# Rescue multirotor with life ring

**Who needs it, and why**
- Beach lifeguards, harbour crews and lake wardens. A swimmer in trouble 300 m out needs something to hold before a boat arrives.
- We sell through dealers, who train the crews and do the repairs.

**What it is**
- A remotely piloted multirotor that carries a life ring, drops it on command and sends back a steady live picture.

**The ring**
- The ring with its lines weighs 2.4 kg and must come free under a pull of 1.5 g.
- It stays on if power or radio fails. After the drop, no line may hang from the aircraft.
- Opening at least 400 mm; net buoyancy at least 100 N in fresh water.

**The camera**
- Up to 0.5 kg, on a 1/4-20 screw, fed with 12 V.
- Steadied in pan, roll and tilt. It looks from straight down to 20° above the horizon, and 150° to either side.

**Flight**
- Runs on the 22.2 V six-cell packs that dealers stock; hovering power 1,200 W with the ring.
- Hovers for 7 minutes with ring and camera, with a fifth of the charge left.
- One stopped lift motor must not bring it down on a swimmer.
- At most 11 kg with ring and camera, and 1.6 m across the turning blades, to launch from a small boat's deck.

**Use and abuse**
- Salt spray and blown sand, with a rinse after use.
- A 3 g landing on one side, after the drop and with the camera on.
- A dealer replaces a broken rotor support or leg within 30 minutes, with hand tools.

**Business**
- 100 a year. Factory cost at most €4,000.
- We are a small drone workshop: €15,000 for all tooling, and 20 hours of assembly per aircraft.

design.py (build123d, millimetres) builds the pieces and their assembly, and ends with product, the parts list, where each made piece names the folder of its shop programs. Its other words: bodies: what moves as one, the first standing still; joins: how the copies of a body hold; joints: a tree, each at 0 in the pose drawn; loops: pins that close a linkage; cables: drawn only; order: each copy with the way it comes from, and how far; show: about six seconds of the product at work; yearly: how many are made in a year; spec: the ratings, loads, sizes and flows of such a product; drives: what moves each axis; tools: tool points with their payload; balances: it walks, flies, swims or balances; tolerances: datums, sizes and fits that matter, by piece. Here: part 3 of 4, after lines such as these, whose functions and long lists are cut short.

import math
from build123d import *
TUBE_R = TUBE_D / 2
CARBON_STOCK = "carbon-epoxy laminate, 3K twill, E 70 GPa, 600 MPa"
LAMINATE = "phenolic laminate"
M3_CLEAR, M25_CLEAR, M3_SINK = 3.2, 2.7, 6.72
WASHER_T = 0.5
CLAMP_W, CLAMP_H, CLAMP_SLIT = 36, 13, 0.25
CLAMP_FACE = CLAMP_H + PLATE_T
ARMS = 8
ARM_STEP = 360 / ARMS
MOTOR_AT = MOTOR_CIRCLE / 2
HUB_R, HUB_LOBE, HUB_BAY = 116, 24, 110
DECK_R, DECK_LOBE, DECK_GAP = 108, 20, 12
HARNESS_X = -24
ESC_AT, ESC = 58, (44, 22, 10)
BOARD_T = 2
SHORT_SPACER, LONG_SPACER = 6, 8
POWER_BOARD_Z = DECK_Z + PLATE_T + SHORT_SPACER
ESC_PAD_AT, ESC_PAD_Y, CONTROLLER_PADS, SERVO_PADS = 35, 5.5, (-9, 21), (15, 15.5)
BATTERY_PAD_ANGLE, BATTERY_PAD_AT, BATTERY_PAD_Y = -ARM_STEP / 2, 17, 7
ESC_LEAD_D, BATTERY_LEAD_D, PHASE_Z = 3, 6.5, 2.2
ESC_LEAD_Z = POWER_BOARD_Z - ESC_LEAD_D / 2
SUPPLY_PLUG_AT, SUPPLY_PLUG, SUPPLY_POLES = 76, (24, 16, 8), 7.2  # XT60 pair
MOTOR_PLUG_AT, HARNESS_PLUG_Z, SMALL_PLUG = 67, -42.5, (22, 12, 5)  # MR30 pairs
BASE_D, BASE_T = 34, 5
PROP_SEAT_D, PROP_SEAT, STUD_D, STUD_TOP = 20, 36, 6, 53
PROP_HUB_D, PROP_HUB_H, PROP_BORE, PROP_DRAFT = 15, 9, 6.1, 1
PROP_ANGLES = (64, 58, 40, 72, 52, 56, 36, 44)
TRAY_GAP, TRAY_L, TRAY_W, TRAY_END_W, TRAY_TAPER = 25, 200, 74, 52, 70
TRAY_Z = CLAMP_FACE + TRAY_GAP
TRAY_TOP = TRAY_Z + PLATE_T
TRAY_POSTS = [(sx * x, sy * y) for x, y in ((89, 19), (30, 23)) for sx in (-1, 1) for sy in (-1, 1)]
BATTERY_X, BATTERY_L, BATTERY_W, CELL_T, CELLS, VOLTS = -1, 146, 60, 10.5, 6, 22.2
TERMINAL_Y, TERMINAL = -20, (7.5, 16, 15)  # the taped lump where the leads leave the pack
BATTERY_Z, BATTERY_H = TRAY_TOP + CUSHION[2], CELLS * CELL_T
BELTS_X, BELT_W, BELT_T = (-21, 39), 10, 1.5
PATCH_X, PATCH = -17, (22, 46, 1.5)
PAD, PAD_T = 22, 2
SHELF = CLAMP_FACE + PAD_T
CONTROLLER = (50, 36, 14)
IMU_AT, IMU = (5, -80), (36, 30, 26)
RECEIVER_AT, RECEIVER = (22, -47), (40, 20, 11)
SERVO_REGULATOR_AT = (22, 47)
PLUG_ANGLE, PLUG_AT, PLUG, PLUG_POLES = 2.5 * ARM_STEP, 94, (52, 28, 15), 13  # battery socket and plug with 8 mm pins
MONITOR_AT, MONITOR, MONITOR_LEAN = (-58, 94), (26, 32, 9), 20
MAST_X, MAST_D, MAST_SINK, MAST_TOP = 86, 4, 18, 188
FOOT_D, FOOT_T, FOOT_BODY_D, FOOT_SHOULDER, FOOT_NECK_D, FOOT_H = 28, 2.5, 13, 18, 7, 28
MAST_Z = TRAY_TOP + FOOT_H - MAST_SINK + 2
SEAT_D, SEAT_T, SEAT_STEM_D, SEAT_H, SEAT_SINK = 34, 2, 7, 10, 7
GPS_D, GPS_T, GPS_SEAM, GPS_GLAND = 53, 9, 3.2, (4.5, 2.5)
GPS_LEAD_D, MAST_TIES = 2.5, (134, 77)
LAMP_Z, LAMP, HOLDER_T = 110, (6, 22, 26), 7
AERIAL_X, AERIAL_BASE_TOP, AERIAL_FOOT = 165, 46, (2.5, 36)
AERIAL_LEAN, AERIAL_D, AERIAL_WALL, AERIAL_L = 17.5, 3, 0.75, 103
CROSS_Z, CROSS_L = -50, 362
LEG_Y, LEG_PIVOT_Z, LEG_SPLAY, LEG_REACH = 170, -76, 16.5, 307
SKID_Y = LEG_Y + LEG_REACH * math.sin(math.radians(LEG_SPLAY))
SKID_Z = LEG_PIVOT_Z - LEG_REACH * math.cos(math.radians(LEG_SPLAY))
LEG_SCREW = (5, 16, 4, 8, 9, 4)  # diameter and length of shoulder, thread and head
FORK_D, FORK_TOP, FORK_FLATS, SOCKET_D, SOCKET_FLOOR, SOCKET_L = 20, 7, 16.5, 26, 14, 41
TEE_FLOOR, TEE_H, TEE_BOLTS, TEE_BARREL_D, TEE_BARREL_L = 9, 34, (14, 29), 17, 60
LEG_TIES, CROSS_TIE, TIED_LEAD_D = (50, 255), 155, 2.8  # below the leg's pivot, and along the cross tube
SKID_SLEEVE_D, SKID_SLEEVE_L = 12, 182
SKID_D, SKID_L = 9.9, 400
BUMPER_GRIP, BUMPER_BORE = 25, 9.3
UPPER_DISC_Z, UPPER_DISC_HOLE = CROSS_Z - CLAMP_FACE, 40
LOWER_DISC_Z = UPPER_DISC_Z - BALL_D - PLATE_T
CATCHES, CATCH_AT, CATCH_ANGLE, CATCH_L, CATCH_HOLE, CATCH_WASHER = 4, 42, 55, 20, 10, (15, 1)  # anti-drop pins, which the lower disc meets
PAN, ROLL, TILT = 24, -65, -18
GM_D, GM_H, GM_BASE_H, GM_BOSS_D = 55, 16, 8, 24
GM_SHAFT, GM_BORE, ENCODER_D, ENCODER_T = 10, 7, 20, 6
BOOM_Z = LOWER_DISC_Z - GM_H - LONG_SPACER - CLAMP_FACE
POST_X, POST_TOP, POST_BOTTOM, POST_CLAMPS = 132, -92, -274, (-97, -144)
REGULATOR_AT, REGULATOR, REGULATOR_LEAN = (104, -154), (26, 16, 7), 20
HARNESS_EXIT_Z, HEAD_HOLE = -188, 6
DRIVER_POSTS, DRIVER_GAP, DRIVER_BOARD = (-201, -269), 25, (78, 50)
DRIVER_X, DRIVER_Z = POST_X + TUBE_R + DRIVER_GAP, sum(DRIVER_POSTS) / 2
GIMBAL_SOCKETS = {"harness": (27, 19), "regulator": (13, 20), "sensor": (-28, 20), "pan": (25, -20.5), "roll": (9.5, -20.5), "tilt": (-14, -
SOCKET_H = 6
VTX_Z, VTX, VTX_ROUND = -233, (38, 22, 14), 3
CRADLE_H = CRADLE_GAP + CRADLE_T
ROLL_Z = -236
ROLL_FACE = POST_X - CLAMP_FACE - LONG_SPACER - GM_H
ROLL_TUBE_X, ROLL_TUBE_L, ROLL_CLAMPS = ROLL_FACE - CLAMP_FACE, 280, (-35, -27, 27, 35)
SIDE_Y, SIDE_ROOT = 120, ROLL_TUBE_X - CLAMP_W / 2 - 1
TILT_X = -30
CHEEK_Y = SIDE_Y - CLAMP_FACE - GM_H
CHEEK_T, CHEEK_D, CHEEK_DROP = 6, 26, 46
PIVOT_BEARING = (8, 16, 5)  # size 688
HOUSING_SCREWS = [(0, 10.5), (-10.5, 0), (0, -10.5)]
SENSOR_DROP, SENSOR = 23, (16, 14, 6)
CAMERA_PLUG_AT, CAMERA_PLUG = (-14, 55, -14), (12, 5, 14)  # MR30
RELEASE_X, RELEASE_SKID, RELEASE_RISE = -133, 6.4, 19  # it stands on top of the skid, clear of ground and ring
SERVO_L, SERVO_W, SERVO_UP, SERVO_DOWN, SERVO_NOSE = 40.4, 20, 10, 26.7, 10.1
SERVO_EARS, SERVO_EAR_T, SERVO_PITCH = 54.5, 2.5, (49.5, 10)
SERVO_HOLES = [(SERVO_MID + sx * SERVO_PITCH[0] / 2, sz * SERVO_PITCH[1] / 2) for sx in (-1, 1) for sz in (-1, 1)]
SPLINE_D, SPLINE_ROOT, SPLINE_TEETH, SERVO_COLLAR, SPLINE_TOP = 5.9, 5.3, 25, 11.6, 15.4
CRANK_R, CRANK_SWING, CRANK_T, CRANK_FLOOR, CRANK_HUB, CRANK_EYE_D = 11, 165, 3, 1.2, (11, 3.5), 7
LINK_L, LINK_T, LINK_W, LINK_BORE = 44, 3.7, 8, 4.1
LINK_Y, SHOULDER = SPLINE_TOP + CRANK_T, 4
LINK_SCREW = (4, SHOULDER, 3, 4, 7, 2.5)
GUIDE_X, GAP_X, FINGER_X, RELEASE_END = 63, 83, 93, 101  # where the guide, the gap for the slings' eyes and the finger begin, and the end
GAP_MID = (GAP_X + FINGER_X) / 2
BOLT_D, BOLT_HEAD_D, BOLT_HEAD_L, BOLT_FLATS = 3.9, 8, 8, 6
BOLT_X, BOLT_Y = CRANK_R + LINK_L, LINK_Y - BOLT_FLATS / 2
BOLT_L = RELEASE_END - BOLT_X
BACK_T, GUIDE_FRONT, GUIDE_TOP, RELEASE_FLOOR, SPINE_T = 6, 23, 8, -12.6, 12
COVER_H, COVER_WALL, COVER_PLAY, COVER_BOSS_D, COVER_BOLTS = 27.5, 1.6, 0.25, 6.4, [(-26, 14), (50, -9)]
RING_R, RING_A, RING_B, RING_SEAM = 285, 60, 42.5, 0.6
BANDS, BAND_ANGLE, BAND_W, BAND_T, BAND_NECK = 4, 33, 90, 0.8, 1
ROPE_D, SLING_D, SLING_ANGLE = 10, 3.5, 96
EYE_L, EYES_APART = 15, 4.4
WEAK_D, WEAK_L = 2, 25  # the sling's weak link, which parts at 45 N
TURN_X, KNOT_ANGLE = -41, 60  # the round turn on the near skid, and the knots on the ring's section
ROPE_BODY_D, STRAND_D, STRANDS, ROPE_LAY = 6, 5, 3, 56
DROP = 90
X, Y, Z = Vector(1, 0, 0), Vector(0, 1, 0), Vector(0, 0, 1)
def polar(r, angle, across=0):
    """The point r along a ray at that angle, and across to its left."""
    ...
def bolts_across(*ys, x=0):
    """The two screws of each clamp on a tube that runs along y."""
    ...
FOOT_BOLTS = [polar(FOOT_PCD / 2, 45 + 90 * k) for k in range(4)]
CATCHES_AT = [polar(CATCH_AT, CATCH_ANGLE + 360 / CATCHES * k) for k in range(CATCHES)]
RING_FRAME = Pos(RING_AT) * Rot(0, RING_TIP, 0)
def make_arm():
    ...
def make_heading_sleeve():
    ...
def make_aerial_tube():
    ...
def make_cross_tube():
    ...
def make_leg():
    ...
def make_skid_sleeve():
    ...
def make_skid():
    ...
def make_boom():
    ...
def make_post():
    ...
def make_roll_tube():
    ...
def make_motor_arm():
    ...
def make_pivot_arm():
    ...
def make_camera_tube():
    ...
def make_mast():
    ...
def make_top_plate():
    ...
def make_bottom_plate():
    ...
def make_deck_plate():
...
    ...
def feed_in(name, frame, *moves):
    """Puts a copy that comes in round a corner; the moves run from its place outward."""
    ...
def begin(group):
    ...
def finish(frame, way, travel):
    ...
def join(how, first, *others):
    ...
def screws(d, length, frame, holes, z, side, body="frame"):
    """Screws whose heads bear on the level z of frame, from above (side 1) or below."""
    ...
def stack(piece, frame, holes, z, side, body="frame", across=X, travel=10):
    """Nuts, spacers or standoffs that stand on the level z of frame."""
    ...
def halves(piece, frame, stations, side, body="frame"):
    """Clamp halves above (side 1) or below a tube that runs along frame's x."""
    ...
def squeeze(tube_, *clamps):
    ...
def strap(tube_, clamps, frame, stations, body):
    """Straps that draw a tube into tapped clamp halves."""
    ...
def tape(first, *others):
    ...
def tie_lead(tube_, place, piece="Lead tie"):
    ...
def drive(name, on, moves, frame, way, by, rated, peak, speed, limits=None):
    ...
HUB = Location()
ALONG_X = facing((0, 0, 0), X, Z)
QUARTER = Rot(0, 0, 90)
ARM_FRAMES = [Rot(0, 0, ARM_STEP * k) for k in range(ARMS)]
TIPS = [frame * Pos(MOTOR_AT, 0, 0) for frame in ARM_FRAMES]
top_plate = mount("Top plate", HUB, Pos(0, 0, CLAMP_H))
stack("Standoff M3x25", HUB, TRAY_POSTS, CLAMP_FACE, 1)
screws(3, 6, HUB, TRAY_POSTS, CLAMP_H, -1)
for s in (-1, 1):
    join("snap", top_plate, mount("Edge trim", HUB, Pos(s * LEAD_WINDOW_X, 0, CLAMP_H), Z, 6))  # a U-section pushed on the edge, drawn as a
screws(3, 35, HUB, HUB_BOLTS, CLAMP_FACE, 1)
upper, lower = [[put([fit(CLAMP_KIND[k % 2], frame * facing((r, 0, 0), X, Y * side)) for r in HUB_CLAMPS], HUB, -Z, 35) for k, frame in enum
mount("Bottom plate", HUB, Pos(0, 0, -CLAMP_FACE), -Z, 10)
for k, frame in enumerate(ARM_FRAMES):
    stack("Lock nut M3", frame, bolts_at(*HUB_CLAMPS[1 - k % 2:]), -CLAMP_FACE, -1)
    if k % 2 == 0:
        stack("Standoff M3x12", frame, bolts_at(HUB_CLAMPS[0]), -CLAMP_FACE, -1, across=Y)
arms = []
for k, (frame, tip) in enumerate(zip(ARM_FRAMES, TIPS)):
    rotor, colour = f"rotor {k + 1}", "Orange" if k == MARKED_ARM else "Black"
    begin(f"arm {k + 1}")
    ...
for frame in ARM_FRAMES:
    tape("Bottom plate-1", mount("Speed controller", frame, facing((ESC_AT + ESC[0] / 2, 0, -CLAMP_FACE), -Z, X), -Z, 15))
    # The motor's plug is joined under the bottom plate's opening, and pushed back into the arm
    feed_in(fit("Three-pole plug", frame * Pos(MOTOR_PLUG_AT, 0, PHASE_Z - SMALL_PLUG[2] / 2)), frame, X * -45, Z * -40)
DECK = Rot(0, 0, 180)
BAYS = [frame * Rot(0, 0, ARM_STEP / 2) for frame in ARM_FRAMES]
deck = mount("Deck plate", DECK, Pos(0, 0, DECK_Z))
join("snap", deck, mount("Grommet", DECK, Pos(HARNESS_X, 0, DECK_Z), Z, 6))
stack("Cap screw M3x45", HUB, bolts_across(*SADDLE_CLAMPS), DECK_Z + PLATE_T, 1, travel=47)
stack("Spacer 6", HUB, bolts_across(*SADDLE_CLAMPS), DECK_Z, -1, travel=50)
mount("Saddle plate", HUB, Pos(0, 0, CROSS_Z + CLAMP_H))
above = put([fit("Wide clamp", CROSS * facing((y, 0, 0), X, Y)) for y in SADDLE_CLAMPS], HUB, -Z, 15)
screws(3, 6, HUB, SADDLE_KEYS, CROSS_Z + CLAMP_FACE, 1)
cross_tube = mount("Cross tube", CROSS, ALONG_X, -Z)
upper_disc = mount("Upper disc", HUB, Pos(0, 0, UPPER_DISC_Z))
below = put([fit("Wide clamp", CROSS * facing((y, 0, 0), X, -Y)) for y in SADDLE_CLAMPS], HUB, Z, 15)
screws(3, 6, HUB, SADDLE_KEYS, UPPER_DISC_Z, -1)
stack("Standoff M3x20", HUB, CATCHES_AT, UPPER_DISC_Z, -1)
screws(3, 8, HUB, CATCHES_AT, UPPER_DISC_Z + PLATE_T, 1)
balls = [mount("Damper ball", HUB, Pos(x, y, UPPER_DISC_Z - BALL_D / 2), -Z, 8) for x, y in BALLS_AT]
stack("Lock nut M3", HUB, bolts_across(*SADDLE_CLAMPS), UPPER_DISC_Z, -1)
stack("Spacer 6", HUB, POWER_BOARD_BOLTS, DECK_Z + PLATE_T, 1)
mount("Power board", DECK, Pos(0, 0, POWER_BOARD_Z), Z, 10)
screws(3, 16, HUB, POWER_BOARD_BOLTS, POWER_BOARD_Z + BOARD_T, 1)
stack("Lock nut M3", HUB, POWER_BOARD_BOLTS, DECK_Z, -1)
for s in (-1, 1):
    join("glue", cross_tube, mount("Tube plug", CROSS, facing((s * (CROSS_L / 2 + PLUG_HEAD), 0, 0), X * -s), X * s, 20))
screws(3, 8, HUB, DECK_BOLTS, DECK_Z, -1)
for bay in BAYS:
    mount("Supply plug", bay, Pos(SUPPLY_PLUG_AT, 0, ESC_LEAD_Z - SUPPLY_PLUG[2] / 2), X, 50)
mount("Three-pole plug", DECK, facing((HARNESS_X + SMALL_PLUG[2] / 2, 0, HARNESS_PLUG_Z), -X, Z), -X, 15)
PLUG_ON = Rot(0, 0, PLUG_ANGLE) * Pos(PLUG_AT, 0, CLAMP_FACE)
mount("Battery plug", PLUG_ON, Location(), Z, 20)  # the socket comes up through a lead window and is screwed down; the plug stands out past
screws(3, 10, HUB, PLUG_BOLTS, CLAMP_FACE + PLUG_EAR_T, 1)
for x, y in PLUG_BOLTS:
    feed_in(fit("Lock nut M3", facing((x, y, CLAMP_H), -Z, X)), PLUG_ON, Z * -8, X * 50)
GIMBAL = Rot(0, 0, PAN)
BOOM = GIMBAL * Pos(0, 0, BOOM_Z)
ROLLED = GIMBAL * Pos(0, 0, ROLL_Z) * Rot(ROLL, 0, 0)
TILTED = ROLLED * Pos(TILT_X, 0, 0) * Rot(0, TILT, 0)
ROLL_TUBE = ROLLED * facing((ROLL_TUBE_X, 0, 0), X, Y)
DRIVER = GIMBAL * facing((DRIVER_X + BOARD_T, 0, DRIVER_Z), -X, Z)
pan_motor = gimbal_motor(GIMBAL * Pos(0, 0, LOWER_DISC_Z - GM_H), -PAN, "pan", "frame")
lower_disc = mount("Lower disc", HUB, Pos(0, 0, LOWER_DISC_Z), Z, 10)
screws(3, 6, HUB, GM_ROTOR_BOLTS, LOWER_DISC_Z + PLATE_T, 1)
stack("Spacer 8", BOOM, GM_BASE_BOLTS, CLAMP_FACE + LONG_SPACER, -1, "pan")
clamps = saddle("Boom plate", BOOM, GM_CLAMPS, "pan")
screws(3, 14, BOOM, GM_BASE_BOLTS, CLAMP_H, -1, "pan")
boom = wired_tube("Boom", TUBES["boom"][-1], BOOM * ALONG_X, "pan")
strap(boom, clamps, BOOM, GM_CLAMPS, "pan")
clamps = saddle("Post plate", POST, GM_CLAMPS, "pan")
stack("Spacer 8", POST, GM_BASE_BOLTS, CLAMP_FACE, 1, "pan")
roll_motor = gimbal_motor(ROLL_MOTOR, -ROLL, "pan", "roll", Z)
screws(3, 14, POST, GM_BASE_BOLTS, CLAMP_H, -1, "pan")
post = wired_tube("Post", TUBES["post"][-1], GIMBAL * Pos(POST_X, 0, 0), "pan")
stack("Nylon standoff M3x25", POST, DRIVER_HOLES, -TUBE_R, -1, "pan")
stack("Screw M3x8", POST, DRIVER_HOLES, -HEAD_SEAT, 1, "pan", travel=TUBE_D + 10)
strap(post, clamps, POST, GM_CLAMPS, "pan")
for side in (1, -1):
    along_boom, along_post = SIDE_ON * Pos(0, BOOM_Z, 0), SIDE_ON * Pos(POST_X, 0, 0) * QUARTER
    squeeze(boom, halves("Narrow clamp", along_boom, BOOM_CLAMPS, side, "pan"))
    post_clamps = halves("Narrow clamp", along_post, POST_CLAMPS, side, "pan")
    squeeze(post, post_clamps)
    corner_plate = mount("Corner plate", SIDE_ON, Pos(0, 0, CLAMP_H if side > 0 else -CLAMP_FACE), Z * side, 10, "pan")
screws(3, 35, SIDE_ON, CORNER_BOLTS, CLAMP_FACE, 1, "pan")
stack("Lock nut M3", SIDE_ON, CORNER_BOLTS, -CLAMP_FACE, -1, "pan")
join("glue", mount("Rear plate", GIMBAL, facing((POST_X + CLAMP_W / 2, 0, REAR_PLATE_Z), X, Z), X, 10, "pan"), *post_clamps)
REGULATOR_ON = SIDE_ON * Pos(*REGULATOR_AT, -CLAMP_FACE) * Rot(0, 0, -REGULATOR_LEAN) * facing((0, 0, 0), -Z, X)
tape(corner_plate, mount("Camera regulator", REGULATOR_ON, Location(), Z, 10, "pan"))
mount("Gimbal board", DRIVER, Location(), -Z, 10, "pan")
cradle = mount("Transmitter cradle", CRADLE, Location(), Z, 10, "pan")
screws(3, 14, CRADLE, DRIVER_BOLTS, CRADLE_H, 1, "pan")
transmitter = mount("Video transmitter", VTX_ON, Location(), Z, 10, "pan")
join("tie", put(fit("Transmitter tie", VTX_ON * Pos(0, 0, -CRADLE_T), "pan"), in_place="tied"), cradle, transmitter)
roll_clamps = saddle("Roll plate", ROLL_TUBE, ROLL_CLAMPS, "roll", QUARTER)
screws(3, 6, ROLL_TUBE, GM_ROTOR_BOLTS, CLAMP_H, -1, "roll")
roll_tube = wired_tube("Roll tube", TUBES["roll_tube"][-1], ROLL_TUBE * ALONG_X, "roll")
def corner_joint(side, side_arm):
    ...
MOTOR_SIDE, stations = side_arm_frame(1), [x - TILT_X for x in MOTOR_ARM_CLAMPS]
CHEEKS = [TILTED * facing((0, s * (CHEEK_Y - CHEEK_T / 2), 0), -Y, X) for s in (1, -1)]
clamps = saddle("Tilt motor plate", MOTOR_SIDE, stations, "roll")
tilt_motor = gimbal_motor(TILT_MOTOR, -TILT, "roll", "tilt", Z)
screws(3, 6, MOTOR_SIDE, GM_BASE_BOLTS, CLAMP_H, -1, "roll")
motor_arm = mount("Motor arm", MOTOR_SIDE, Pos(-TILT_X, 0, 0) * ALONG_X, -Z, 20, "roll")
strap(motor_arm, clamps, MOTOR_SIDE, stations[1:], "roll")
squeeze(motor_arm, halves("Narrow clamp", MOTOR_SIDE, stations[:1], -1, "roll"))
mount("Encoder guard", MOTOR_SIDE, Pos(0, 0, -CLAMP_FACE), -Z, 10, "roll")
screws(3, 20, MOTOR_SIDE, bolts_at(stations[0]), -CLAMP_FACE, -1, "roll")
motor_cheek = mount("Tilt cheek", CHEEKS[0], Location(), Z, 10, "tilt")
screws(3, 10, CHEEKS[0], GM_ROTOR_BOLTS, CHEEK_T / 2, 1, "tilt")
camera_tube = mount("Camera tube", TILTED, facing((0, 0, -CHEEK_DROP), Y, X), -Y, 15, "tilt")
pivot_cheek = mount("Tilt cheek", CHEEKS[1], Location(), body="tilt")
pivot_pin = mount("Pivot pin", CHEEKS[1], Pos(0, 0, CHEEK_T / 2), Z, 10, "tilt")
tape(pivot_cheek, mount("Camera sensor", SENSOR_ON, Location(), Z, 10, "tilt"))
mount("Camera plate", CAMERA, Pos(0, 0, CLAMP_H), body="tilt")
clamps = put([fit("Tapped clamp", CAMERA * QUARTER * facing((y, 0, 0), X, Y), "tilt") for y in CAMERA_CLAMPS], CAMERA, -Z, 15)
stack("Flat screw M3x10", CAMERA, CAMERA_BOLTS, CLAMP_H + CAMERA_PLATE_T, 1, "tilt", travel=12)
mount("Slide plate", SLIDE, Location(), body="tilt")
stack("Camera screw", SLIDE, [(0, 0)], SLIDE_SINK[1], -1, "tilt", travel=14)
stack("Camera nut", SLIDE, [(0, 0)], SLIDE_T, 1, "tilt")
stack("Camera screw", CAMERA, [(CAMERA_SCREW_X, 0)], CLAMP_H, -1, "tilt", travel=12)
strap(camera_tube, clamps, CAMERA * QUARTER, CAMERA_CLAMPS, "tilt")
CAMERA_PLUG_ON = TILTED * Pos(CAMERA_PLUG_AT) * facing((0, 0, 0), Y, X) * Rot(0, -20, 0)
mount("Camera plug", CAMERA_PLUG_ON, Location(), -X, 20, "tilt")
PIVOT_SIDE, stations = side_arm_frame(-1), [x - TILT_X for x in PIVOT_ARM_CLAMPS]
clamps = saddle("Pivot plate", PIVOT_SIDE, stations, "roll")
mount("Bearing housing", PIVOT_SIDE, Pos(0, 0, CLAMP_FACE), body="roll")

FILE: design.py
put([fit(piece, PIVOT_SIDE * Pos(0, 0, CLAMP_FACE), body) for piece, body in (("Pivot bearing outer ring", "roll"), ("Pivot bearing inner ring", "tilt"))], PIVOT_SIDE, -Z, 10)
finish(PIVOT_SIDE, Z, 10)
screws(2.5, 8, PIVOT_SIDE, HOUSING_SCREWS, CLAMP_H, -1, "roll")
pivot_arm = mount("Pivot arm", PIVOT_SIDE, Pos(-TILT_X, 0, 0) * ALONG_X, -Z, 20, "roll")
strap(pivot_arm, clamps, PIVOT_SIDE, stations, "roll")
finish(PIVOT_SIDE, -Z, 20)
join("glue", "Pivot bearing inner ring-1", pivot_pin)  # low-strength retaining compound; the outer ring is shut in between housing and plate
finish(ROLLED, -X, 20)
corner_joint(1, motor_arm)
corner_joint(-1, pivot_arm)
finish(ROLLED, -X, 200)
strap(roll_tube, roll_clamps, ROLL_TUBE, ROLL_CLAMPS, "roll")
finish(HUB, -Z, 30)
for x, y in CATCHES_AT:
    for piece, depth in (("Catch washer", CATCH_L), ("Screw M3x6", CATCH_L + CATCH_WASHER[1])):
        feed_in(fit(piece, facing((x, y, UPPER_DISC_Z - depth), -Z, X)), HUB, Z * -7, Vector(x, y) * 1.5)

GIMBAL_DRIVE = 0.18, 0.3, 90  # at 0.6 A, and at the 1 A that the battery drives through 22 ohms
drive("pan", "frame", "pan", BOOM, Z, pan_motor, *GIMBAL_DRIVE, [-170 - PAN, 170 - PAN])
drive("roll", "pan", "roll", ROLLED * Pos(ROLL_FACE, 0, 0), X, roll_motor, *GIMBAL_DRIVE, [0, -2 * ROLL])
drive("tilt", "roll", "tilt", TILTED * Pos(0, CHEEK_Y, 0), Y, tilt_motor, *GIMBAL_DRIVE, [-90 - TILT, 30 - TILT])

# Legs, and the release on the far skid
RELEASE = Pos(RELEASE_X, SKID_Y - RELEASE_SKID, SKID_Z + RELEASE_RISE)
SERVO = RELEASE * facing((0, 0, 0), Y, X)
HIPS = [Rot(0, 0, turn) * Pos(0, LEG_Y, LEG_PIVOT_Z) for turn in (180, 0)]
LEGS = [hip * Rot(LEG_SPLAY, 0, 0) for hip in HIPS]


def fit_release(sleeve):
    """It is built aside, and slid on over the skid's end before the bumper. Gives the servo's two parts."""
    cover_bolts = [(x, -z) for x, z in COVER_BOLTS]
    begin("release")
    body = mount("Release body", RELEASE, Location())
    join("press", mount("Guide bush", RELEASE, facing((GUIDE_X, BOLT_Y, 0), X, Y), -X, BUSH_L + 2), body)
    mount("Release pin", RELEASE, facing((BOLT_X, BOLT_Y, 0), X, Y), -X, BOLT_L - 3, "release pin")
    unit = put([fit("Servo case", SERVO), fit("Servo output", SERVO, "release crank")], SERVO, Z, 30)
    stack("Washer M3", SERVO, SERVO_HOLES, SERVO_EAR_T, 1)
    screws(3, 14, SERVO, SERVO_HOLES, SERVO_EAR_T + WASHER_T, 1)
    stack("Lock nut M3", SERVO, SERVO_HOLES, -BACK_T, -1, across=Y)
    mount("Release crank", SERVO, Pos(0, 0, SPLINE_TOP), Z, 8, "release crank")
    screws(3, 6, SERVO, [(0, 0)], SPLINE_TOP + CRANK_FLOOR, 1, "release crank")
    mount("Release link", SERVO, Pos(CRANK_R + LINK_L / 2, 0, LINK_Y + SHOULDER / 2), Z, 10, "release link")
    stack("Shoulder screw", SERVO, [(CRANK_R, 0)], LINK_Y, 1, "release crank")
    stack("Shoulder screw", SERVO, [(BOLT_X, 0)], LINK_Y, 1, "release pin")
    mount("Release cover", RELEASE, Location(), Y, 30)
    stack("Cap screw M3x40", SERVO, cover_bolts, COVER_H, 1, travel=42)
    stack("Lock nut M3", SERVO, cover_bolts, -BACK_T, -1)
    finish(RELEASE, -X, SKID_L / 2)
    join("glue", body, sleeve)
    return unit


for name, hip, leg in zip(("near", "far"), HIPS, LEGS):
    on_tube, foot = hip * Pos(0, 0, CROSS_Z - LEG_PIVOT_Z), leg * Pos(0, 0, -LEG_REACH)
    squeeze(cross_tube, halves("Wide clamp", on_tube * QUARTER, [0], 1))
    join("glue", cross_tube, *halves("Leg lug", on_tube * QUARTER, [0], -1))  # friction alone would let a dragging skid turn the leg
    screws(3, 25, on_tube, bolts_across(0), CLAMP_H, 1)
    begin(f"{name} leg")
    tee = mount("Tee", foot, Location())
    sleeve = mount("Skid sleeve", foot, ALONG_X, X, SKID_SLEEVE_L)
    skid = mount("Skid", foot, ALONG_X, X, SKID_L)
    join("glue", sleeve, tee, skid)
    if name == "far":
        servo = fit_release(sleeve)
    for s in (-1, 1):
        join("press", mount("Bumper", foot, facing((s * (SKID_L / 2 - BUMPER_GRIP), 0, 0), X * s), X * s, 30), skid)
    begin(f"{name} leg tube")
    leg_tube = mount("Leg", leg, Pos(0, 0, -SOCKET_FLOOR) * QUARTER)
    join("glue", leg_tube, mount("Leg plug", foot, Pos(0, 0, TEE_FLOOR) * QUARTER, -Z, 30))
    finish(leg, Z, 30)
    through = foot * facing((0, 0, 0), Y, Z)
    screws(3, 32, through, [(z, 0) for z in TEE_BOLTS], SOCKET_D / 2 + 0.2, 1)
    stack("Lock nut M3", through, [(z, 0) for z in TEE_BOLTS], -SOCKET_D / 2 - 0.2, -1)
    join("glue", mount("Leg socket", leg, Location(), Z, 30), leg_tube)
    finish(leg, -Z, 20)
    stack("Leg screw", leg * ALONG_X, [(0, 0)], FORK_FLATS / 2 - LEG_SCREW[1], 1, travel=26)  # its shoulder has 0.05 of play in the reamed holes, and ends short so that the nut pinches the fork
    stack("Lock nut M4", leg * ALONG_X, [(0, 0)], -FORK_FLATS / 2, -1)
tie_lead(cross_tube, facing((0, CROSS_TIE, CROSS_Z), Y, X))
for z in LEG_TIES:
    tie_lead(leg_tube, LEGS[1] * Pos(0, 0, -z) * QUARTER)
drive("release", "frame", "release crank", SERVO * Pos(0, 0, SPLINE_TOP), -Z, servo, 0.6, 1.9, 350, [0, CRANK_SWING])  # the crank swings upward
JOINTS += [
    {"name": "release link", "type": "hinge", "on": "release crank", "moves": "release link", "at": point(SERVO, CRANK_R, 0, LINK_Y + SHOULDER / 2), "axis": [0, 1, 0]},
    {"name": "release pin", "type": "slide", "on": "frame", "moves": "release pin", "at": point(RELEASE, GUIDE_X + BUSH_L / 2, BOLT_Y, 0), "axis": [-1, 0, 0]},
]

# Electronics, tray, mast and battery
for piece, place, pads in (("Flight controller", Location(), [(-PAD / 2 - 1, 0), (PAD / 2 + 1, 0)]), ("Inertial unit", Pos(*IMU_AT), [(-IMU_AT[0], 0)]),
                           ("Receiver", Pos(*RECEIVER_AT), [(0, 0)]), ("Servo regulator", Pos(*SERVO_REGULATOR_AT), [(0, 0)])):
    tapes = stack("Foam pad", place, pads, CLAMP_FACE, 1)
    tape(top_plate, *tapes)
    tape(mount(piece, place, Pos(0, 0, SHELF), Z, 30), *tapes)
MAST = Pos(MAST_X, 0, 0)
begin("tray")
tray = mount("Battery tray", HUB, Pos(0, 0, TRAY_Z))
mast_foot = mount("Mast foot", MAST, Pos(0, 0, TRAY_TOP), Z, 10)
screws(3, 10, MAST, FOOT_BOLTS, TRAY_TOP + FOOT_T, 1)
stack("Lock nut M3", MAST, FOOT_BOLTS, TRAY_Z, -1)
cushion = mount("Battery cushion", HUB, Pos(0, 0, TRAY_TOP), Z, 10)
finish(HUB, Z, 20)
screws(3, 6, HUB, TRAY_POSTS, TRAY_TOP, 1)
mast = mount("Mast", MAST, Pos(0, 0, MAST_Z), Z, 20)
holder = mount("Lamp holder", MAST, Pos(0, 0, LAMP_Z), Z, 100)
LAMP_ON = MAST * facing((-HOLDER_T / 2, 0, LAMP_Z), -X, Z)
tape(holder, mount("Status lamp", LAMP_ON, Location(), Z, 10))
GPS_Z = MAST_TOP + SEAT_H - SEAT_SINK
seat = mount("Mast seat", MAST, facing((0, 0, GPS_Z), -Z), Z, 15)
join("glue", mast, mast_foot, holder, seat)
tape(seat, mount("GPS", MAST * GIMBAL, Pos(0, 0, GPS_Z), Z, 10))
for z in MAST_TIES:
    tie_lead(mast, MAST * Pos(0, 0, z), "Mast tie")
tape(tray, cushion)
AERIALS = Pos(AERIAL_X, 0, 0)
aerial_base = mount("Aerial base", AERIALS, Location(), Z, 15)
join("glue", aerial_base, arms[0])
for s in (-1, 1):
    join("glue", aerial_base, mount("Aerial tube", AERIALS * Location(aerial_plane(s)), Location(), Z, 15))
battery = mount("Battery", HUB, Pos(BATTERY_X, 0, BATTERY_Z), -Y, 100)
for x in BELTS_X:
    join("tie", put(fit("Battery strap", Pos(x, 0, TRAY_Z)), in_place="threaded"), battery, tray)  # drawn as a plain loop, without its buckle and doubled tail
FLANK = facing((0, -BATTERY_W / 2, 0), -Y, X)
tape(battery, mount("Strap patch", FLANK, Pos(PATCH_X, BATTERY_Z + BATTERY_H / 2, 0), Z, 10))
MONITOR_ON = FLANK * Pos(*MONITOR_AT) * Rot(0, 0, -MONITOR_LEAN)
tape(battery, mount("Cell monitor", MONITOR_ON, Location(), Z, 10))

# Propellers
for k, tip in enumerate(TIPS):
    rotor, turn = f"rotor {k + 1}", Rot(0, 0, PROP_ANGLES[k] - ARM_STEP * k)
    mount(("Left propeller", "Right propeller")[k % 2], tip, Pos(0, 0, PROP_SEAT + PROP_HUB_H / 2) * turn, Z, 25, rotor)
    mount(("Right-hand nut", "Left-hand nut")[k % 2], tip, Pos(0, 0, PROP_SEAT + PROP_HUB_H) * turn, Z, 12, rotor)

# Life ring
begin("life ring")
float_ = mount("Ring", RING_FRAME, Location(), body="ring")
grab_line = put(fit("Grab line", Location(), "ring"), in_place="wound")  # laid round the ring; its short splice, 300 long, is drawn as two ends that meet in the first band
for k in range(BANDS):
    band = put(fit("Band", RING_FRAME * Rot(0, 0, BAND_ANGLE + 360 / BANDS * k), "ring"), in_place="wound")
    join("glue", float_, band)
    join("sew", grab_line, band)
finish(HUB, -Z, 150)


def wire(d, finish_, *corners):
    """A cable through corners (body, frame, x, y, z), with bends of four diameters' radius where there is room."""
    bodies, spots = [c[0] for c in corners], [Vector(point(*c[1:])) for c in corners]
    ways = [(b - a).normalized() for a, b in zip(spots, spots[1:])]
    wish = [0, *(4 * d * math.tan(math.radians(u.get_angle(v)) / 2) for u, v in zip(ways, ways[1:])), 0]
    room = [min(1, (b - a).length / max(p + q, 1e-6)) for a, b, p, q in zip(spots, spots[1:], wish, wish[1:])]
    through = [(bodies[0], spots[0], ways[0])]
    for k in range(1, len(spots) - 1):
        cut = wish[k] * min(room[k - 1], room[k])
        through += [(bodies[k], spots[k] - ways[k - 1] * cut, ways[k - 1]), (bodies[k], spots[k] + ways[k] * cut, ways[k])]
    through.append((bodies[-1], spots[-1], ways[-1]))
    through = [p for k, p in enumerate(through) if k == 0 or (p[1] - through[k - 1][1]).length > 0.2]
    CABLES.append({"d": d, "finish": finish_, "through": [[body, [round(v, 2) for v in at], [round(v, 4) for v in way]] for body, at, way in through]})


def lead(colours, *corners, d=1.2):
    """Up to four cores side by side."""
    for colour, aside in zip(colours, ((0.6, -0.6, 0), (-0.6, 0, 0.6), (0, 0.6, -0.6), (0.6, 0.6, 0.6))):
        wire(d, colour, *[(body, frame, *(Vector(spot) + Vector(aside))) for body, frame, *spot in corners])


def on(body, frame, *spots):
    return [(body, frame, *spot) for spot in spots]


BLACK, RED, YELLOW, ORANGE, WHITE, CORD = "black rubber", "#c0281e plastic", "#e0b020 plastic", "#d9772a plastic", "#e8e8e8 plastic", "#e4d8c4 plastic"
PAIR, PHASES, SERVO_CORES = (RED, BLACK), (ORANGE, BLACK, RED), (RED, BLACK, WHITE)
BOARD_TOP, SOCKETS_Z = POWER_BOARD_Z + BOARD_T, SHELF + 6

for k, (frame, bay) in enumerate(zip(ARM_FRAMES, BAYS)):
    for y, colour in ((-2.3, RED), (0, BLACK), (2.3, YELLOW)):  # phases, 18 AWG, on either side of their plug
        wire(2.2, colour, *on("frame", frame, (MOTOR_AT - BASE_D / 2, y, PHASE_Z), (MOTOR_PLUG_AT + SMALL_PLUG[0] / 2, y, PHASE_Z)))
        wire(2.2, colour, *on("frame", frame, (MOTOR_PLUG_AT - SMALL_PLUG[0] / 2, y, PHASE_Z), (ESC_AT - 11, y, PHASE_Z), (ESC_AT - 11, y, -22), (ESC_AT, y, -22)))
    for s, colour, turn in ((1, RED, 109), (-1, BLACK, 102)):  # supply, 14 AWG: it lies flat under the board, with its bared end turned up through the hole
        pole = s * SUPPLY_POLES / 2
        wire(ESC_LEAD_D, colour, *on("frame", frame, (ESC_PAD_AT, s * ESC_PAD_Y, ESC_LEAD_Z)), *on("frame", bay, (54, pole, ESC_LEAD_Z), (SUPPLY_PLUG_AT - SUPPLY_PLUG[0] / 2, pole, ESC_LEAD_Z)))
        wire(ESC_LEAD_D, colour, *on("frame", bay, (SUPPLY_PLUG_AT + SUPPLY_PLUG[0] / 2, pole, ESC_LEAD_Z), (turn, pole, ESC_LEAD_Z)),
             *on("frame", frame, (polar(turn, ARM_STEP / 2, pole)[0], ESC[1] / 2, ESC_LEAD_Z)))
    side = 1 if k in (0, 1, 2, 7) else -1
    y = {7: -7, 0: -3, 1: 1, 2: 5, 3: -8, 4: -11, 5: -14, 6: -17}[k]
    wire(1.5, WHITE, *on("frame", frame, (ESC_AT, -9, -22), (ESC_AT - 9, -9, -22), (ESC_AT - 9, -9, -10)),
         *on("frame", HUB, (side * 38, y, -8), (side * 38, y, SOCKETS_Z), (side * CONTROLLER[0] / 2, y, SOCKETS_Z)))

PLUG_Z, LEADS_X = PLUG[2] / 2, BATTERY_X + BATTERY_L / 2 + TERMINAL[0] / 2
for s, colour, way in ((1, RED, [(-57, 27.5, 28), (-43.5, 6.5, 10.5)]), (-1, BLACK, [(-43.5, 40, 34), (-46, 19.5, 9)])):  # 8 AWG
    pad, pole = polar(BATTERY_PAD_AT, BATTERY_PAD_ANGLE, s * BATTERY_PAD_Y), s * PLUG_POLES / 2
    wire(BATTERY_LEAD_D, colour, *on("frame", PLUG_ON, (0, pole, PLUG_Z), (-10, pole, PLUG_Z)), *on("frame", HUB, *way), *on("frame", DECK, (*pad, 0), (*pad, POWER_BOARD_Z)))
    y, z = TERMINAL_Y + s * TERMINAL[1] / 4, 56 + s * TERMINAL[1] / 4
    wire(BATTERY_LEAD_D, BLACK, *on("frame", HUB, (LEADS_X, y, BATTERY_Z + BATTERY_H + 2 - TERMINAL[2]), (LEADS_X, y, z), (LEADS_X, 70, z)),
         *on("frame", PLUG_ON, (PLUG[0] + 28 + 1.3 * pole, -60, 16 + pole / 2), (PLUG[0] + 28 + 1.3 * pole, pole, PLUG_Z), (PLUG[0], pole, PLUG_Z)))

for k, colour in enumerate((RED, YELLOW, "#2a8a4a plastic", "#2a58b0 plastic", WHITE, ORANGE, BLACK)):  # balance lead
    wire(1.2, colour, *on("frame", MONITOR_ON, (7.5 - 2.5 * k, -MONITOR[1] / 2 - 6, 3), (7.5 - 2.5 * k, -MONITOR[1] / 2 - 18 + k, 3)),
         *on("frame", HUB, (-90 - k % 3 * 3, -32, 54 + k), (-94 - k % 3 * 2, -18, 70 + 2 * k), (-86, -8, 84 + 2 * k), (BATTERY_X - BATTERY_L / 2, -8, 84 + 2 * k)))

FRONT = CONTROLLER[0] / 2
lead((*SERVO_CORES, YELLOW), *on("frame", DECK, (*CONTROLLER_PADS, BOARD_TOP), (*CONTROLLER_PADS, 2)), *on("frame", HUB, (42, -15, 7), (42, -15, SOCKETS_Z + 4), (FRONT, -15, SOCKETS_Z + 4)))
wire(2, BLACK, *on("frame", HUB, (-6, IMU_AT[1] + IMU[1] / 2, SOCKETS_Z), (-6, -40, SOCKETS_Z), (-6, -CONTROLLER[1] / 2, SOCKETS_Z)))
wire(1.5, ORANGE, *on("frame", HUB, (12, RECEIVER_AT[1] + RECEIVER[1] / 2, SOCKETS_Z), (12, -CONTROLLER[1] / 2, SOCKETS_Z)))
for s in (-1, 1):
    tube_ = AERIALS * Location(aerial_plane(s))
    wire(1, "#909498 plastic", *on("frame", HUB, (RECEIVER_AT[0] + RECEIVER[0] / 2, -53 + s, SOCKETS_Z), (100, -62 + s, SOCKETS_Z), (AERIAL_X + s, -24, 20)),
         *on("frame", AERIALS, (s * 0.6, 0, 22)), *on("frame", tube_, (0, 0, -4), (0, 0, AERIAL_L - 2)))
BY_MAST = (MAST_D + GPS_LEAD_D) / 2
wire(GPS_LEAD_D, BLACK, *on("frame", MAST * GIMBAL, (-GPS_D / 2 - GPS_GLAND[1], 0, GPS_Z + GPS_SEAM), (-GPS_D / 2 - 11, 0, GPS_Z + GPS_SEAM), (-GPS_D / 2 - 11, 0, GPS_Z - 14), (-10, -6, GPS_Z - 14)),
     *on("frame", MAST, *[(*polar(4.8, 90 * k - 90), GPS_Z - 17 - 7 * k) for k in range(5)], (BY_MAST + 0.8, -1.2, MAST_TIES[0] + 7), (BY_MAST, 0, MAST_TIES[0] + 2), (BY_MAST, 0, MAST_TIES[0] - 4), (5.2, 0, 123), (5.2, 0, 97),
         (BY_MAST, 0, MAST_TIES[1] + 7), (BY_MAST, 0, MAST_TIES[1] - 4), (18, -2, 52), (18, -2, 31), (-40, 9, 31), (FRONT - MAST_X, 9, SOCKETS_Z + 5)))
wire(2, BLACK, *on("frame", MAST, (-HOLDER_T / 2 - 3, 6, LAMP_Z - LAMP[2] / 2), (-HOLDER_T / 2 - 3, 6, 84), (17, 3, 52), (17, 3, 28), (-40, 15, 28), (FRONT - MAST_X, 15, SOCKETS_Z + 5)))

SERVO_LEAD = SERVO_NOSE, 4 - SERVO_DOWN, 0
BESIDE = TUBE_R + TIED_LEAD_D / 2
SERVO_SUPPLY = Pos(*SERVO_REGULATOR_AT, SHELF + REGULATOR[2] / 2)
lead(PAIR, *on("frame", DECK, (*SERVO_PADS, BOARD_TOP), (*SERVO_PADS, 4)), *on("frame", HUB, (44, 24, 7), (44, 24, 21)), *on("frame", SERVO_SUPPLY, (22, 0, 0), (REGULATOR[0] / 2, 0, 0)))
wire(1.5, WHITE, *on("frame", HUB, (SERVO_REGULATOR_AT[0], CONTROLLER[1] / 2, SOCKETS_Z - 2)), *on("frame", SERVO_SUPPLY, (0, -REGULATOR[1] / 2, 0)))
# The servo's lead is tied to the cross tube and to the outside of the far leg, clear of the gimbal's sweep.
lead(SERVO_CORES, *on("frame", SERVO_SUPPLY, (0, REGULATOR[1] / 2, 0), (0, 16, 0)), *on("frame", BAYS[1], (HUB_BAY + 5, 0, SOCKETS_Z - 2), (HUB_BAY + 5, 0, -36)),
     *on("frame", HUB, (BESIDE, CROSS_TIE - 10, CROSS_Z), (BESIDE, CROSS_TIE + 5, CROSS_Z), (24, CROSS_TIE + 6, CROSS_Z - 4), (24, LEG_Y + 10, -70)),
     *on("frame", LEGS[1], (8, 18, -30), (0, BESIDE + 3, 8 - LEG_TIES[0]), (0, BESIDE, 3 - LEG_TIES[0]), (0, BESIDE, -LEG_TIES[1] - 6), (-18, 14, -LEG_TIES[1] - 14)),
     *on("frame", RELEASE, (70, SERVO_LEAD[1], 12), (40, SERVO_LEAD[1], 0), SERVO_LEAD))


def plugged(socket):
    """The last two corners of a cable that ends in a socket of the gimbal board."""
    return on("pan", DRIVER, *[(*GIMBAL_SOCKETS[socket], BOARD_T + SOCKET_H + z) for z in (8, 0)])


# The gimbal's harness goes through the pan motor's shaft, the boom and the post; the tilt frame's through the roll motor's shaft and the side arms.
# Each lead is threaded with its crimped contacts bare, and they are clicked into their housing afterwards. The harness parts at a plug under the deck.
# A motor's cable has six cores, of which the three phases are drawn and the encoder's three are not
lead(SERVO_CORES, *on("frame", DECK, (HARNESS_X, 0, POWER_BOARD_Z), (HARNESS_X, 0, HARNESS_PLUG_Z + SMALL_PLUG[0] / 2)))
lead(SERVO_CORES, *on("frame", DECK, (HARNESS_X, 0, HARNESS_PLUG_Z - SMALL_PLUG[0] / 2), (HARNESS_X, 0, -57), (0, 0, -70), (0, 0, LOWER_DISC_Z)),
     *on("pan", GIMBAL, (0, 0, LOWER_DISC_Z - GM_H - ENCODER_T), (0, 0, BOOM_Z), (POST_X, 0, BOOM_Z), (POST_X, 1.3, HARNESS_EXIT_Z), (152, 1.3, HARNESS_EXIT_Z)), *plugged("harness"))
lead(PHASES, *on("pan", GIMBAL, (GM_D / 2, 0, -93), (36, 0, -93), (48, 0, -105), (80, 0, -105), (100, 0, -92), (118, 0, POST_TOP + 8), (POST_X + 2, -1.3, POST_TOP + 8),
                 (POST_X + 2, -1.3, HARNESS_EXIT_Z), (152, -1.3, HARNESS_EXIT_Z)), *plugged("pan"))
lead(PHASES, *on("pan", GIMBAL, (105, 0, ROLL_Z + GM_D / 2), (105, 0, -178), (116, -18, -172), (124, -24, -200)), *plugged("roll"))
lead(PAIR, *plugged("regulator")[::-1], *on("pan", GIMBAL, (118, 24, -195)), *on("pan", REGULATOR_ON, (6, REGULATOR[1] / 2 + 10, 3), (6, REGULATOR[1] / 2, 3)))
VTX_X, VTX_TOP = DRIVER_X + BOARD_T + CRADLE_H + VTX[2] / 2, VTX_Z + VTX[0] / 2 + 7
lead(PAIR, *on("pan", REGULATOR_ON, (REGULATOR[0] / 2, 2, 3), (REGULATOR[0] / 2 + 12, 2, 3)),
     *on("pan", GIMBAL, (146, 12, -198), (164, 4, -194), (VTX_X + 1, -2, -184), (VTX_X, -2, -194), (VTX_X, -2, VTX_TOP)))


def through_roll(y, z, side):
    """Through the post and the roll motor, and along the roll tube to a side arm; y and z are the lead's place in the shaft."""
    return [*on("pan", GIMBAL * Pos(0, y, ROLL_Z + z), (DRIVER_X - 14, 0, 0), (ROLL_FACE + GM_H + ENCODER_T, 0, 0)),
            *on("roll", ROLLED, (ROLL_FACE, y, z), (ROLL_TUBE_X, y, z), (ROLL_TUBE_X, side * SIDE_Y, z))]


def through_pivot(y):
    """Out of the pivot arm's open end, and back in through the pivot pin."""
    return [*on("roll", PIVOT_SIDE * Pos(0, y, 0), (-4, 0, -2), (-22, 6, -8), (-14, 4, -24), (0, 0, -12), (0, 0, CLAMP_H - 2)), *on("tilt", CHEEKS[1], (0, -y, 0), (0, -y, -20))]


lead(PHASES, *plugged("tilt")[::-1], *through_roll(1.2, 0, 1), *on("roll", MOTOR_SIDE, (20, 0, 0), (4, 0, 0), (4, 0, CLAMP_FACE - ENCODER_T)))
wire(1.5, BLACK, *plugged("sensor")[::-1], *through_roll(-1.2, 1.2, -1), *through_pivot(1.3),
     *on("tilt", CHEEKS[1], (0, -SENSOR_DROP, -20), (0, -SENSOR_DROP, -CHEEK_T / 2 - SENSOR[2])))
lead((ORANGE, BLACK, YELLOW), *on("pan", GIMBAL, (VTX_X, 2, VTX_TOP), (VTX_X, 2, -188), (162, 8, -188), (153, 8, -220)), *through_roll(-1, -0.8, -1), *through_pivot(-0.8),
     *on("tilt", TILTED, (14, -60, -40), (22, -40, -46), (22, 10, -46), (8, 26, -26)), *on("tilt", CAMERA_PLUG_ON, (0, 0, -12), (0, 0, 0)), d=1)


def strands(path):
    """The lay of the grab line along one bight, with four points a turn."""
    count, radius, across = round(4 * path.length / ROPE_LAY), ROPE_BODY_D / 2 + 0.1, Z
    runs = [[] for _ in range(STRANDS)]
    for n in range(count + 1):
        along = path % (n / count)
        across = (across - along * across.dot(along)).normalized()
        for k, run in enumerate(runs):
            frame = facing(path @ (n / count), along, across) * Rot(0, 0, 90 * n + 360 / STRANDS * k)
            run.append(["ring", point(frame, radius, 0, 0), heading(frame, Vector(0, math.tau * radius, ROPE_LAY))])
    return [{"d": STRAND_D, "finish": CORD, "through": run} for run in runs]


line = grab_line_path()
for k in range(BANDS):
    CABLES += strands(line.trim(line.param_at_point(in_band(k, 1)), line.param_at_point(in_band(k + 1, -1))))

# Each sling is knotted round the ring and ends in an eye on the release pin, so both leave with the ring and no cord stays on the aircraft.


def turns(body, frame, r, count):
    """Cord wound close about frame's z, from its +x side on, with four points a turn."""
    places = [frame * Rot(0, 0, 90 * k) * Pos(0, 0, SLING_D * k / 4) for k in range(round(4 * count) + 1)]
    return [[body, point(place, r, 0, 0), heading(place, Vector(0, math.tau * r, SLING_D))] for place in places]


def round_ring(angle):
    """A loop round the ring's section, and its knot; gives the corner at the knot."""
    frame, more = RING_FRAME * Rot(0, 0, angle), SLING_D / 2 + 1.2
    spots = [(RING_R + (RING_A + more) * math.cos(math.radians(a)), 0, (RING_B + more) * math.sin(math.radians(a))) for a in range(KNOT_ANGLE, KNOT_ANGLE + 361, 20)]
    wire(SLING_D, CORD, *on("ring", frame, *spots))
    knot = frame * facing(Vector(spots[0]) + Z * 2.5, Vector(spots[1]) - Vector(spots[0]), Y)
    CABLES.append({"d": SLING_D, "finish": CORD, "through": turns("ring", knot * Pos(0, 0, -SLING_D), SLING_D * 0.8, 3)})
    return "ring", knot, 0, 0, 0


def eye(body, x, angle):
    """A spliced eye on the release pin, and the corner at its throat; it is pulled toward that angle from +y."""
    frame, r = RELEASE * facing((x, BOLT_Y, 0), X, Y) * Rot(0, 0, angle), (BOLT_D + SLING_D) / 2
    spots = [(EYE_L, 0, (-EYE_L, r)), (0, r, (-1, 0)), (-r, 0, (0, -1)), (0, -r, (1, 0)), (EYE_L, 0, (EYE_L, r))]
    CABLES.append({"d": SLING_D, "finish": CORD, "through": [[body, point(frame, u, v, 0), heading(frame, Vector(way))] for u, v, way in spots]})
    return body, frame, EYE_L, 0, 0


def to_ring(body, start, knot):
    """A sling's last run, to its knot on the ring. It ends in the weak link, a thread in a sleeve, which parts before a snag can tie a swimmer to the aircraft."""
    run = Vector(knot) - Vector(start)
    way, link = heading(HUB, run), [round(v, 3) for v in Vector(knot) - run.normalized() * WEAK_L]
    CABLES.append({"d": SLING_D, "finish": CORD, "through": [[body, start, way], ["ring", link, way]]})
    CABLES.append({"d": WEAK_D, "finish": ORANGE, "through": [["ring", link, way], ["ring", knot, way]]})


to_ring("ring", *[point(*corner[1:]) for corner in (eye("ring", GAP_MID - EYES_APART / 2, 310), round_ring(SLING_ANGLE))])
# The near sling's eye is the first to come off the pin. It goes under the far skid and across to a free round turn on the near one; it reaches that
# from below and not from above, so that, taut, it lies 7 mm under the gimbal's lowest sweep
ON_SLEEVE, NEAR_EYE = (SKID_SLEEVE_D + SLING_D) / 2, GAP_MID + EYES_APART / 2
under_far = turns("frame", facing((RELEASE_X + NEAR_EYE, SKID_Y, SKID_Z), -X, Y), ON_SLEEVE, 0.25)
round_near = turns("frame", facing((TURN_X, -SKID_Y, SKID_Z), -X, -Z), ON_SLEEVE, 1)
throat, knot = [point(*corner[1:]) for corner in (eye("frame", NEAR_EYE, 268), round_ring(-SLING_ANGLE))]
CABLES.append({"d": SLING_D, "finish": CORD, "through": [["frame", throat, [0, 0, -1]], *under_far, *round_near]})
to_ring("frame", round_near[-1][1], knot)
JOINTS.append({"name": "drop", "type": "cord", "on": "frame", "moves": "ring", "at": round_near[-1][1], "axis": [0, 0, -1], "range": [0, DROP], "after": {"release": CRANK_SWING}})


def copies(piece, shape):
    return [place * shape for place in PLACES[piece]]


if __name__ == "__main__":
    assembly = Compound(children=[
        *copies("Top plate", make_top_plate()),  # Top plate
        *copies("Bottom plate", make_bottom_plate()),  # Bottom plate
        *copies("Deck plate", make_deck_plate()),  # Deck plate
        *copies("Arm", make_arm()),  # Arm
        *copies("Heading sleeve", make_heading_sleeve()),  # Heading sleeve
        *copies("Wide clamp", make_wide_clamp()),  # Wide clamp
        *copies("Gold clamp", make_wide_clamp()),  # Gold clamp
        *copies("Narrow clamp", make_narrow_clamp()),  # Narrow clamp
        *copies("Tapped clamp", make_tapped_clamp()),  # Tapped clamp
        *copies("Clamp strap", make_clamp_strap()),  # Clamp strap
        *copies("Black motor mount", make_motor_mount()),  # Black motor mount
        *copies("Orange motor mount", make_motor_mount()),  # Orange motor mount
        *copies("Black mount cap", make_mount_cap()),  # Black mount cap
        *copies("Orange mount cap", make_mount_cap()),  # Orange mount cap
        *copies("Black mount floor", make_mount_floor()),  # Black mount floor
        *copies("Orange mount floor", make_mount_floor()),  # Orange mount floor
        *copies("Left propeller", make_left_propeller()),  # Left propeller
        *copies("Right propeller", make_right_propeller()),  # Right propeller
        *copies("Right-hand nut", make_right_hand_nut()),  # Right-hand nut
        *copies("Left-hand nut", make_left_hand_nut()),  # Left-hand nut
        *copies("Power board", make_power_board()),  # Power board
        *copies("Battery tray", make_battery_tray()),  # Battery tray
        *copies("Battery cushion", make_battery_cushion()),  # Battery cushion
        *copies("Foam pad", make_foam_pad()),  # Foam pad
        *copies("Mast", make_mast()),  # Mast
        *copies("Mast foot", make_mast_foot()),  # Mast foot
        *copies("Mast seat", make_mast_seat()),  # Mast seat
        *copies("Lamp holder", make_lamp_holder()),  # Lamp holder
        *copies("Aerial base", make_aerial_base()),  # Aerial base
        *copies("Aerial tube", make_aerial_tube()),  # Aerial tube
        *copies("Saddle plate", make_saddle_plate()),  # Saddle plate
        *copies("Cross tube", make_cross_tube()),  # Cross tube
        *copies("Tube plug", make_tube_plug()),  # Tube plug
        *copies("Leg lug", make_leg_lug()),  # Leg lug
        *copies("Leg socket", make_leg_socket()),  # Leg socket
        *copies("Leg", make_leg()),  # Leg
        *copies("Tee", make_tee()),  # Tee
        *copies("Leg plug", make_leg_plug()),  # Leg plug
        *copies("Skid sleeve", make_skid_sleeve()),  # Skid sleeve
        *copies("Skid", make_skid()),  # Skid
        *copies("Bumper", make_bumper()),  # Bumper
        *copies("Upper disc", make_upper_disc()),  # Upper disc
        *copies("Lower disc", make_lower_disc()),  # Lower disc
        *copies("Boom plate", make_boom_plate()),  # Boom plate
        *copies("Boom", make_boom()),  # Boom
        *copies("Corner plate", make_corner_plate()),  # Corner plate
        *copies("Rear plate", make_rear_plate()),  # Rear plate
        *copies("Post", make_post()),  # Post
        *copies("Post plate", make_post_plate()),  # Post plate
        *copies("Gimbal board", make_gimbal_board()),  # Gimbal board
        *copies("Transmitter cradle", make_transmitter_cradle()),  # Transmitter cradle
        *copies("Roll plate", make_roll_plate()),  # Roll plate
        *copies("Roll tube", make_roll_tube()),  # Roll tube
        *copies("Gusset", make_gusset()),  # Gusset
        *copies("Motor arm", make_motor_arm()),  # Motor arm
        *copies("Pivot arm", make_pivot_arm()),  # Pivot arm
        *copies("Tilt motor plate", make_tilt_motor_plate()),  # Tilt motor plate
        *copies("Encoder guard", make_encoder_guard()),  # Encoder guard
        *copies("Pivot plate", make_pivot_plate()),  # Pivot plate
        *copies("Bearing housing", make_bearing_housing()),  # Bearing housing
        *copies("Pivot pin", make_pivot_pin()),  # Pivot pin
        *copies("Tilt cheek", make_tilt_cheek()),  # Tilt cheek
        *copies("Camera tube", make_camera_tube()),  # Camera tube
        *copies("Camera plate", make_camera_plate()),  # Camera plate
        *copies("Slide plate", make_slide_plate()),  # Slide plate
        *copies("Release body", make_release_body()),  # Release body
        *copies("Release cover", make_release_cover()),  # Release cover
        *copies("Guide bush", make_guide_bush()),  # Guide bush
        *copies("Release crank", make_release_crank()),  # Release crank
        *copies("Release link", make_release_link()),  # Release link
        *copies("Release pin", make_release_pin()),  # Release pin
        *copies("Ring", make_ring()),  # Ring
        *copies("Band", make_band()),  # Band
        *copies("Motor base", make_motor_base()),  # Motor base
        *copies("Motor windings", make_motor_windings()),  # Motor windings
        *copies("Motor bearing", make_motor_bearing()),  # Motor bearing
        *copies("Right-hand motor bell", make_motor_bell()),  # Right-hand motor bell
        *copies("Left-hand motor bell", make_motor_bell()),  # Left-hand motor bell
        *copies("Speed controller", make_speed_controller()),  # Speed controller
        *copies("Flight controller", case(*CONTROLLER)),  # Flight controller
        *copies("Inertial unit", case(*IMU)),  # Inertial unit
        *copies("Receiver", case(*RECEIVER)),  # Receiver
        *copies("GPS", make_gps()),  # GPS
        *copies("Status lamp", case(*LAMP[::-1])),  # Status lamp
        *copies("Battery", make_battery()),  # Battery
        *copies("Battery strap", make_battery_strap()),  # Battery strap
        *copies("Strap patch", make_strap_patch()),  # Strap patch
        *copies("Cell monitor", make_cell_monitor()),  # Cell monitor
        *copies("Battery plug", make_battery_plug()),  # Battery plug
        *copies("Supply plug", plug_pair(*SUPPLY_PLUG)),  # Supply plug
        *copies("Three-pole plug", plug_pair(*SMALL_PLUG)),  # Three-pole plug
        *copies("Servo regulator", case(*REGULATOR)),  # Servo regulator
        *copies("Damper ball", make_damper_ball()),  # Damper ball
        *copies("Gimbal motor base", make_gimbal_motor_base()),  # Gimbal motor base

        *copies("Gimbal motor windings", make_gimbal_motor_windings()),  # Gimbal motor windings
        *copies("Gimbal motor bearing", make_gimbal_motor_bearing()),  # Gimbal motor bearing
        *copies("Gimbal motor encoder", make_gimbal_motor_encoder()),  # Gimbal motor encoder
        *copies("Gimbal motor rotor", make_gimbal_motor_rotor()),  # Gimbal motor rotor
        *copies("Pivot bearing outer ring", ring(PIVOT_BEARING[0] + 2.7, *PIVOT_BEARING[1:])),  # Pivot bearing outer ring
        *copies("Pivot bearing inner ring", ring(PIVOT_BEARING[0], PIVOT_BEARING[0] + 2.6, PIVOT_BEARING[2])),  # Pivot bearing inner ring
        *copies("Camera regulator", case(*REGULATOR)),  # Camera regulator
        *copies("Camera sensor", case(*SENSOR)),  # Camera sensor
        *copies("Camera plug", case(*CAMERA_PLUG, corner=1.5)),  # Camera plug
        *copies("Camera screw", make_camera_screw()),  # Camera screw
        *copies("Camera nut", make_camera_nut()),  # Camera nut
        *copies("Video transmitter", make_video_transmitter()),  # Video transmitter
        *copies("Transmitter tie", make_transmitter_tie()),  # Transmitter tie
        *copies("Lead tie", make_lead_tie(TUBE_R, TIED_LEAD_D)),  # Lead tie
        *copies("Mast tie", make_lead_tie(MAST_D / 2, GPS_LEAD_D)),  # Mast tie
        *copies("Grommet", make_grommet()),  # Grommet
        *copies("Tube grommet", make_tube_grommet()),  # Tube grommet
        *copies("Edge trim", make_edge_trim()),  # Edge trim
        *copies("Servo case", make_servo_case()),  # Servo case
        *copies("Servo output", make_servo_output()),  # Servo output
        *copies("Shoulder screw", make_shoulder_screw(*LINK_SCREW)),  # Shoulder screw
        *copies("Leg screw", make_shoulder_screw(*LEG_SCREW)),  # Leg screw
        *copies("Grab line", make_grab_line()),  # Grab line
        *copies("Standoff M3x12", make_standoff(DECK_GAP)),  # Standoff M3x12
        *copies("Standoff M3x20", make_standoff(CATCH_L)),  # Standoff M3x20
        *copies("Standoff M3x25", make_standoff(TRAY_GAP)),  # Standoff M3x25
        *copies("Nylon standoff M3x25", make_standoff(DRIVER_GAP)),  # Nylon standoff M3x25
        *copies("Spacer 6", ring(M3_CLEAR, 6, SHORT_SPACER)),  # Spacer 6
        *copies("Spacer 8", ring(M3_CLEAR, 6, LONG_SPACER)),  # Spacer 8
        *copies("Cap screw M3x40", make_cap_screw(40)),  # Cap screw M3x40
        *copies("Cap screw M3x45", make_cap_screw(45)),  # Cap screw M3x45
        *copies("Flat screw M3x10", make_flat_screw(10)),  # Flat screw M3x10
        *copies("Washer M3", ring(M3_CLEAR, 7, WASHER_T)),  # Washer M3
        *copies("Catch washer", ring(M3_CLEAR, *CATCH_WASHER)),  # Catch washer
        *copies("Lock nut M3", make_lock_nut(3)),  # Lock nut M3
        *copies("Lock nut M4", make_lock_nut(4)),  # Lock nut M4
        *copies("Screw M2.5x6", make_screw(2.5, 6)),  # Screw M2.5x6
        *copies("Screw M2.5x8", make_screw(2.5, 8)),  # Screw M2.5x8
        *copies("Screw M3x6", make_screw(3, 6)),  # Screw M3x6
        *copies("Screw M3x8", make_screw(3, 8)),  # Screw M3x8
        *copies("Screw M3x10", make_screw(3, 10)),  # Screw M3x10
        *copies("Screw M3x14", make_screw(3, 14)),  # Screw M3x14
        *copies("Screw M3x16", make_screw(3, 16)),  # Screw M3x16
        *copies("Screw M3x20", make_screw(3, 20)),  # Screw M3x20
        *copies("Screw M3x25", make_screw(3, 25)),  # Screw M3x25
        *copies("Screw M3x32", make_screw(3, 32)),  # Screw M3x32
        *copies("Screw M3x35", make_screw(3, 35)),  # Screw M3x35
    ])


def made(folder, material, finish_, **more):
    return {"folder": folder, "material": material, "finish": finish_, **more}


def carbon(folder):
    return made(folder, LAMINATE, "#232426 plastic", stock=CARBON_STOCK)


def bought(name, material, finish_, grams, **more):
    return {"bought": name, "material": material, "finish": finish_, "grams": grams, **more}


def threads(d, pitch, holes, start, end, male=False):
    return [{"male": male, "d": d, "pitch": pitch, "from": [x, y, start], "to": [x, y, end]} for x, y in holes]


def standoff_threads(length):
    deep = min(8, length / 2)
    return threads(3, 0.5, [(0, 0)], 0, deep) + threads(3, 0.5, [(0, 0)], length, length - deep)


ORANGE_ANODISED = "#e8741a anodised"
MOTOR = "brushless outrunner motor 3515, 400 KV, 25 V, 24 A, M6 propeller stud of either hand"
GIMBAL_MOTOR = "brushless gimbal motor 55 x 16, 24 V, 22 ohms, 0.3 N m at 1 A, hollow shaft in two 6800 bearings, with magnetic encoder"
PROPELLER = "multirotor propeller 14 x 5.5 inch, balanced, 8000 rpm, for an M6 stud"
SERVO_UNIT = "waterproof IP67 position servo 40 x 20 x 37, 5 V 2 A, 1.9 N m, 180 degrees, 25-tooth spline"
CABLE_TIE = bought("cable tie 2.5 x 100, nylon, 80 N", "pa66", "black plastic", 0.3, flexible=True)
AXIS = [(0, 0)]
KEY_THREAD = [{"male": False, "d": 3, "pitch": 0.5, "from": [0, CLAMP_H, 0], "to": [0, TUBE_R, 0]}]
PROP_STUD = threads(STUD_D, 1, AXIS, PROP_SEAT, STUD_TOP, male=True)[0]
ROTORS = [f"rotor {k + 1}" for k in range(ARMS)]


def flying(seconds, turns, **moves):
    return {"move": {**{rotor: 360 * turns for rotor in ROTORS}, **moves}, "seconds": seconds, "steady": True}


product = {
    "name": "Rescue octocopter with life ring",
    "yearly": 100,
    "balances": True,  # it flies; it lands on its skids, or on the ring while that is rigged
    "pieces": {
        "Top plate": carbon("top_plate"),
        "Bottom plate": carbon("bottom_plate"),
        "Deck plate": carbon("deck_plate"),
        "Arm": carbon("arm"),
        "Heading sleeve": made("heading_sleeve", "PVC", "white plastic"),
        "Wide clamp": made("wide_clamp", "aluminium 6061-T6", "black anodised", threads=KEY_THREAD),
        "Gold clamp": made("wide_clamp", "aluminium 6061-T6", "#e2ac2c anodised", threads=KEY_THREAD),
        "Narrow clamp": made("narrow_clamp", "aluminium 6061-T6", "black anodised"),
        "Tapped clamp": made("tapped_clamp", "aluminium 6061-T6", "black anodised"),
        "Clamp strap": made("clamp_strap", "aluminium 6061-T6", "black anodised"),
        "Black motor mount": made("motor_mount", "aluminium 6061-T6", "black anodised"),
        "Orange motor mount": made("motor_mount", "aluminium 6061-T6", ORANGE_ANODISED),
        "Black mount cap": made("mount_cap", "aluminium 6063-T6", "black anodised", threads=KEY_THREAD),
        "Orange mount cap": made("mount_cap", "aluminium 6063-T6", ORANGE_ANODISED, threads=KEY_THREAD),
        "Black mount floor": made("mount_floor", "aluminium 5052-H32", "black anodised"),
        "Orange mount floor": made("mount_floor", "aluminium 5052-H32", ORANGE_ANODISED),
        "Right-hand nut": made("right_hand_nut", "aluminium 6061-T6", "aluminium"),
        "Left-hand nut": made("left_hand_nut", "aluminium 6061-T6", "black anodised"),
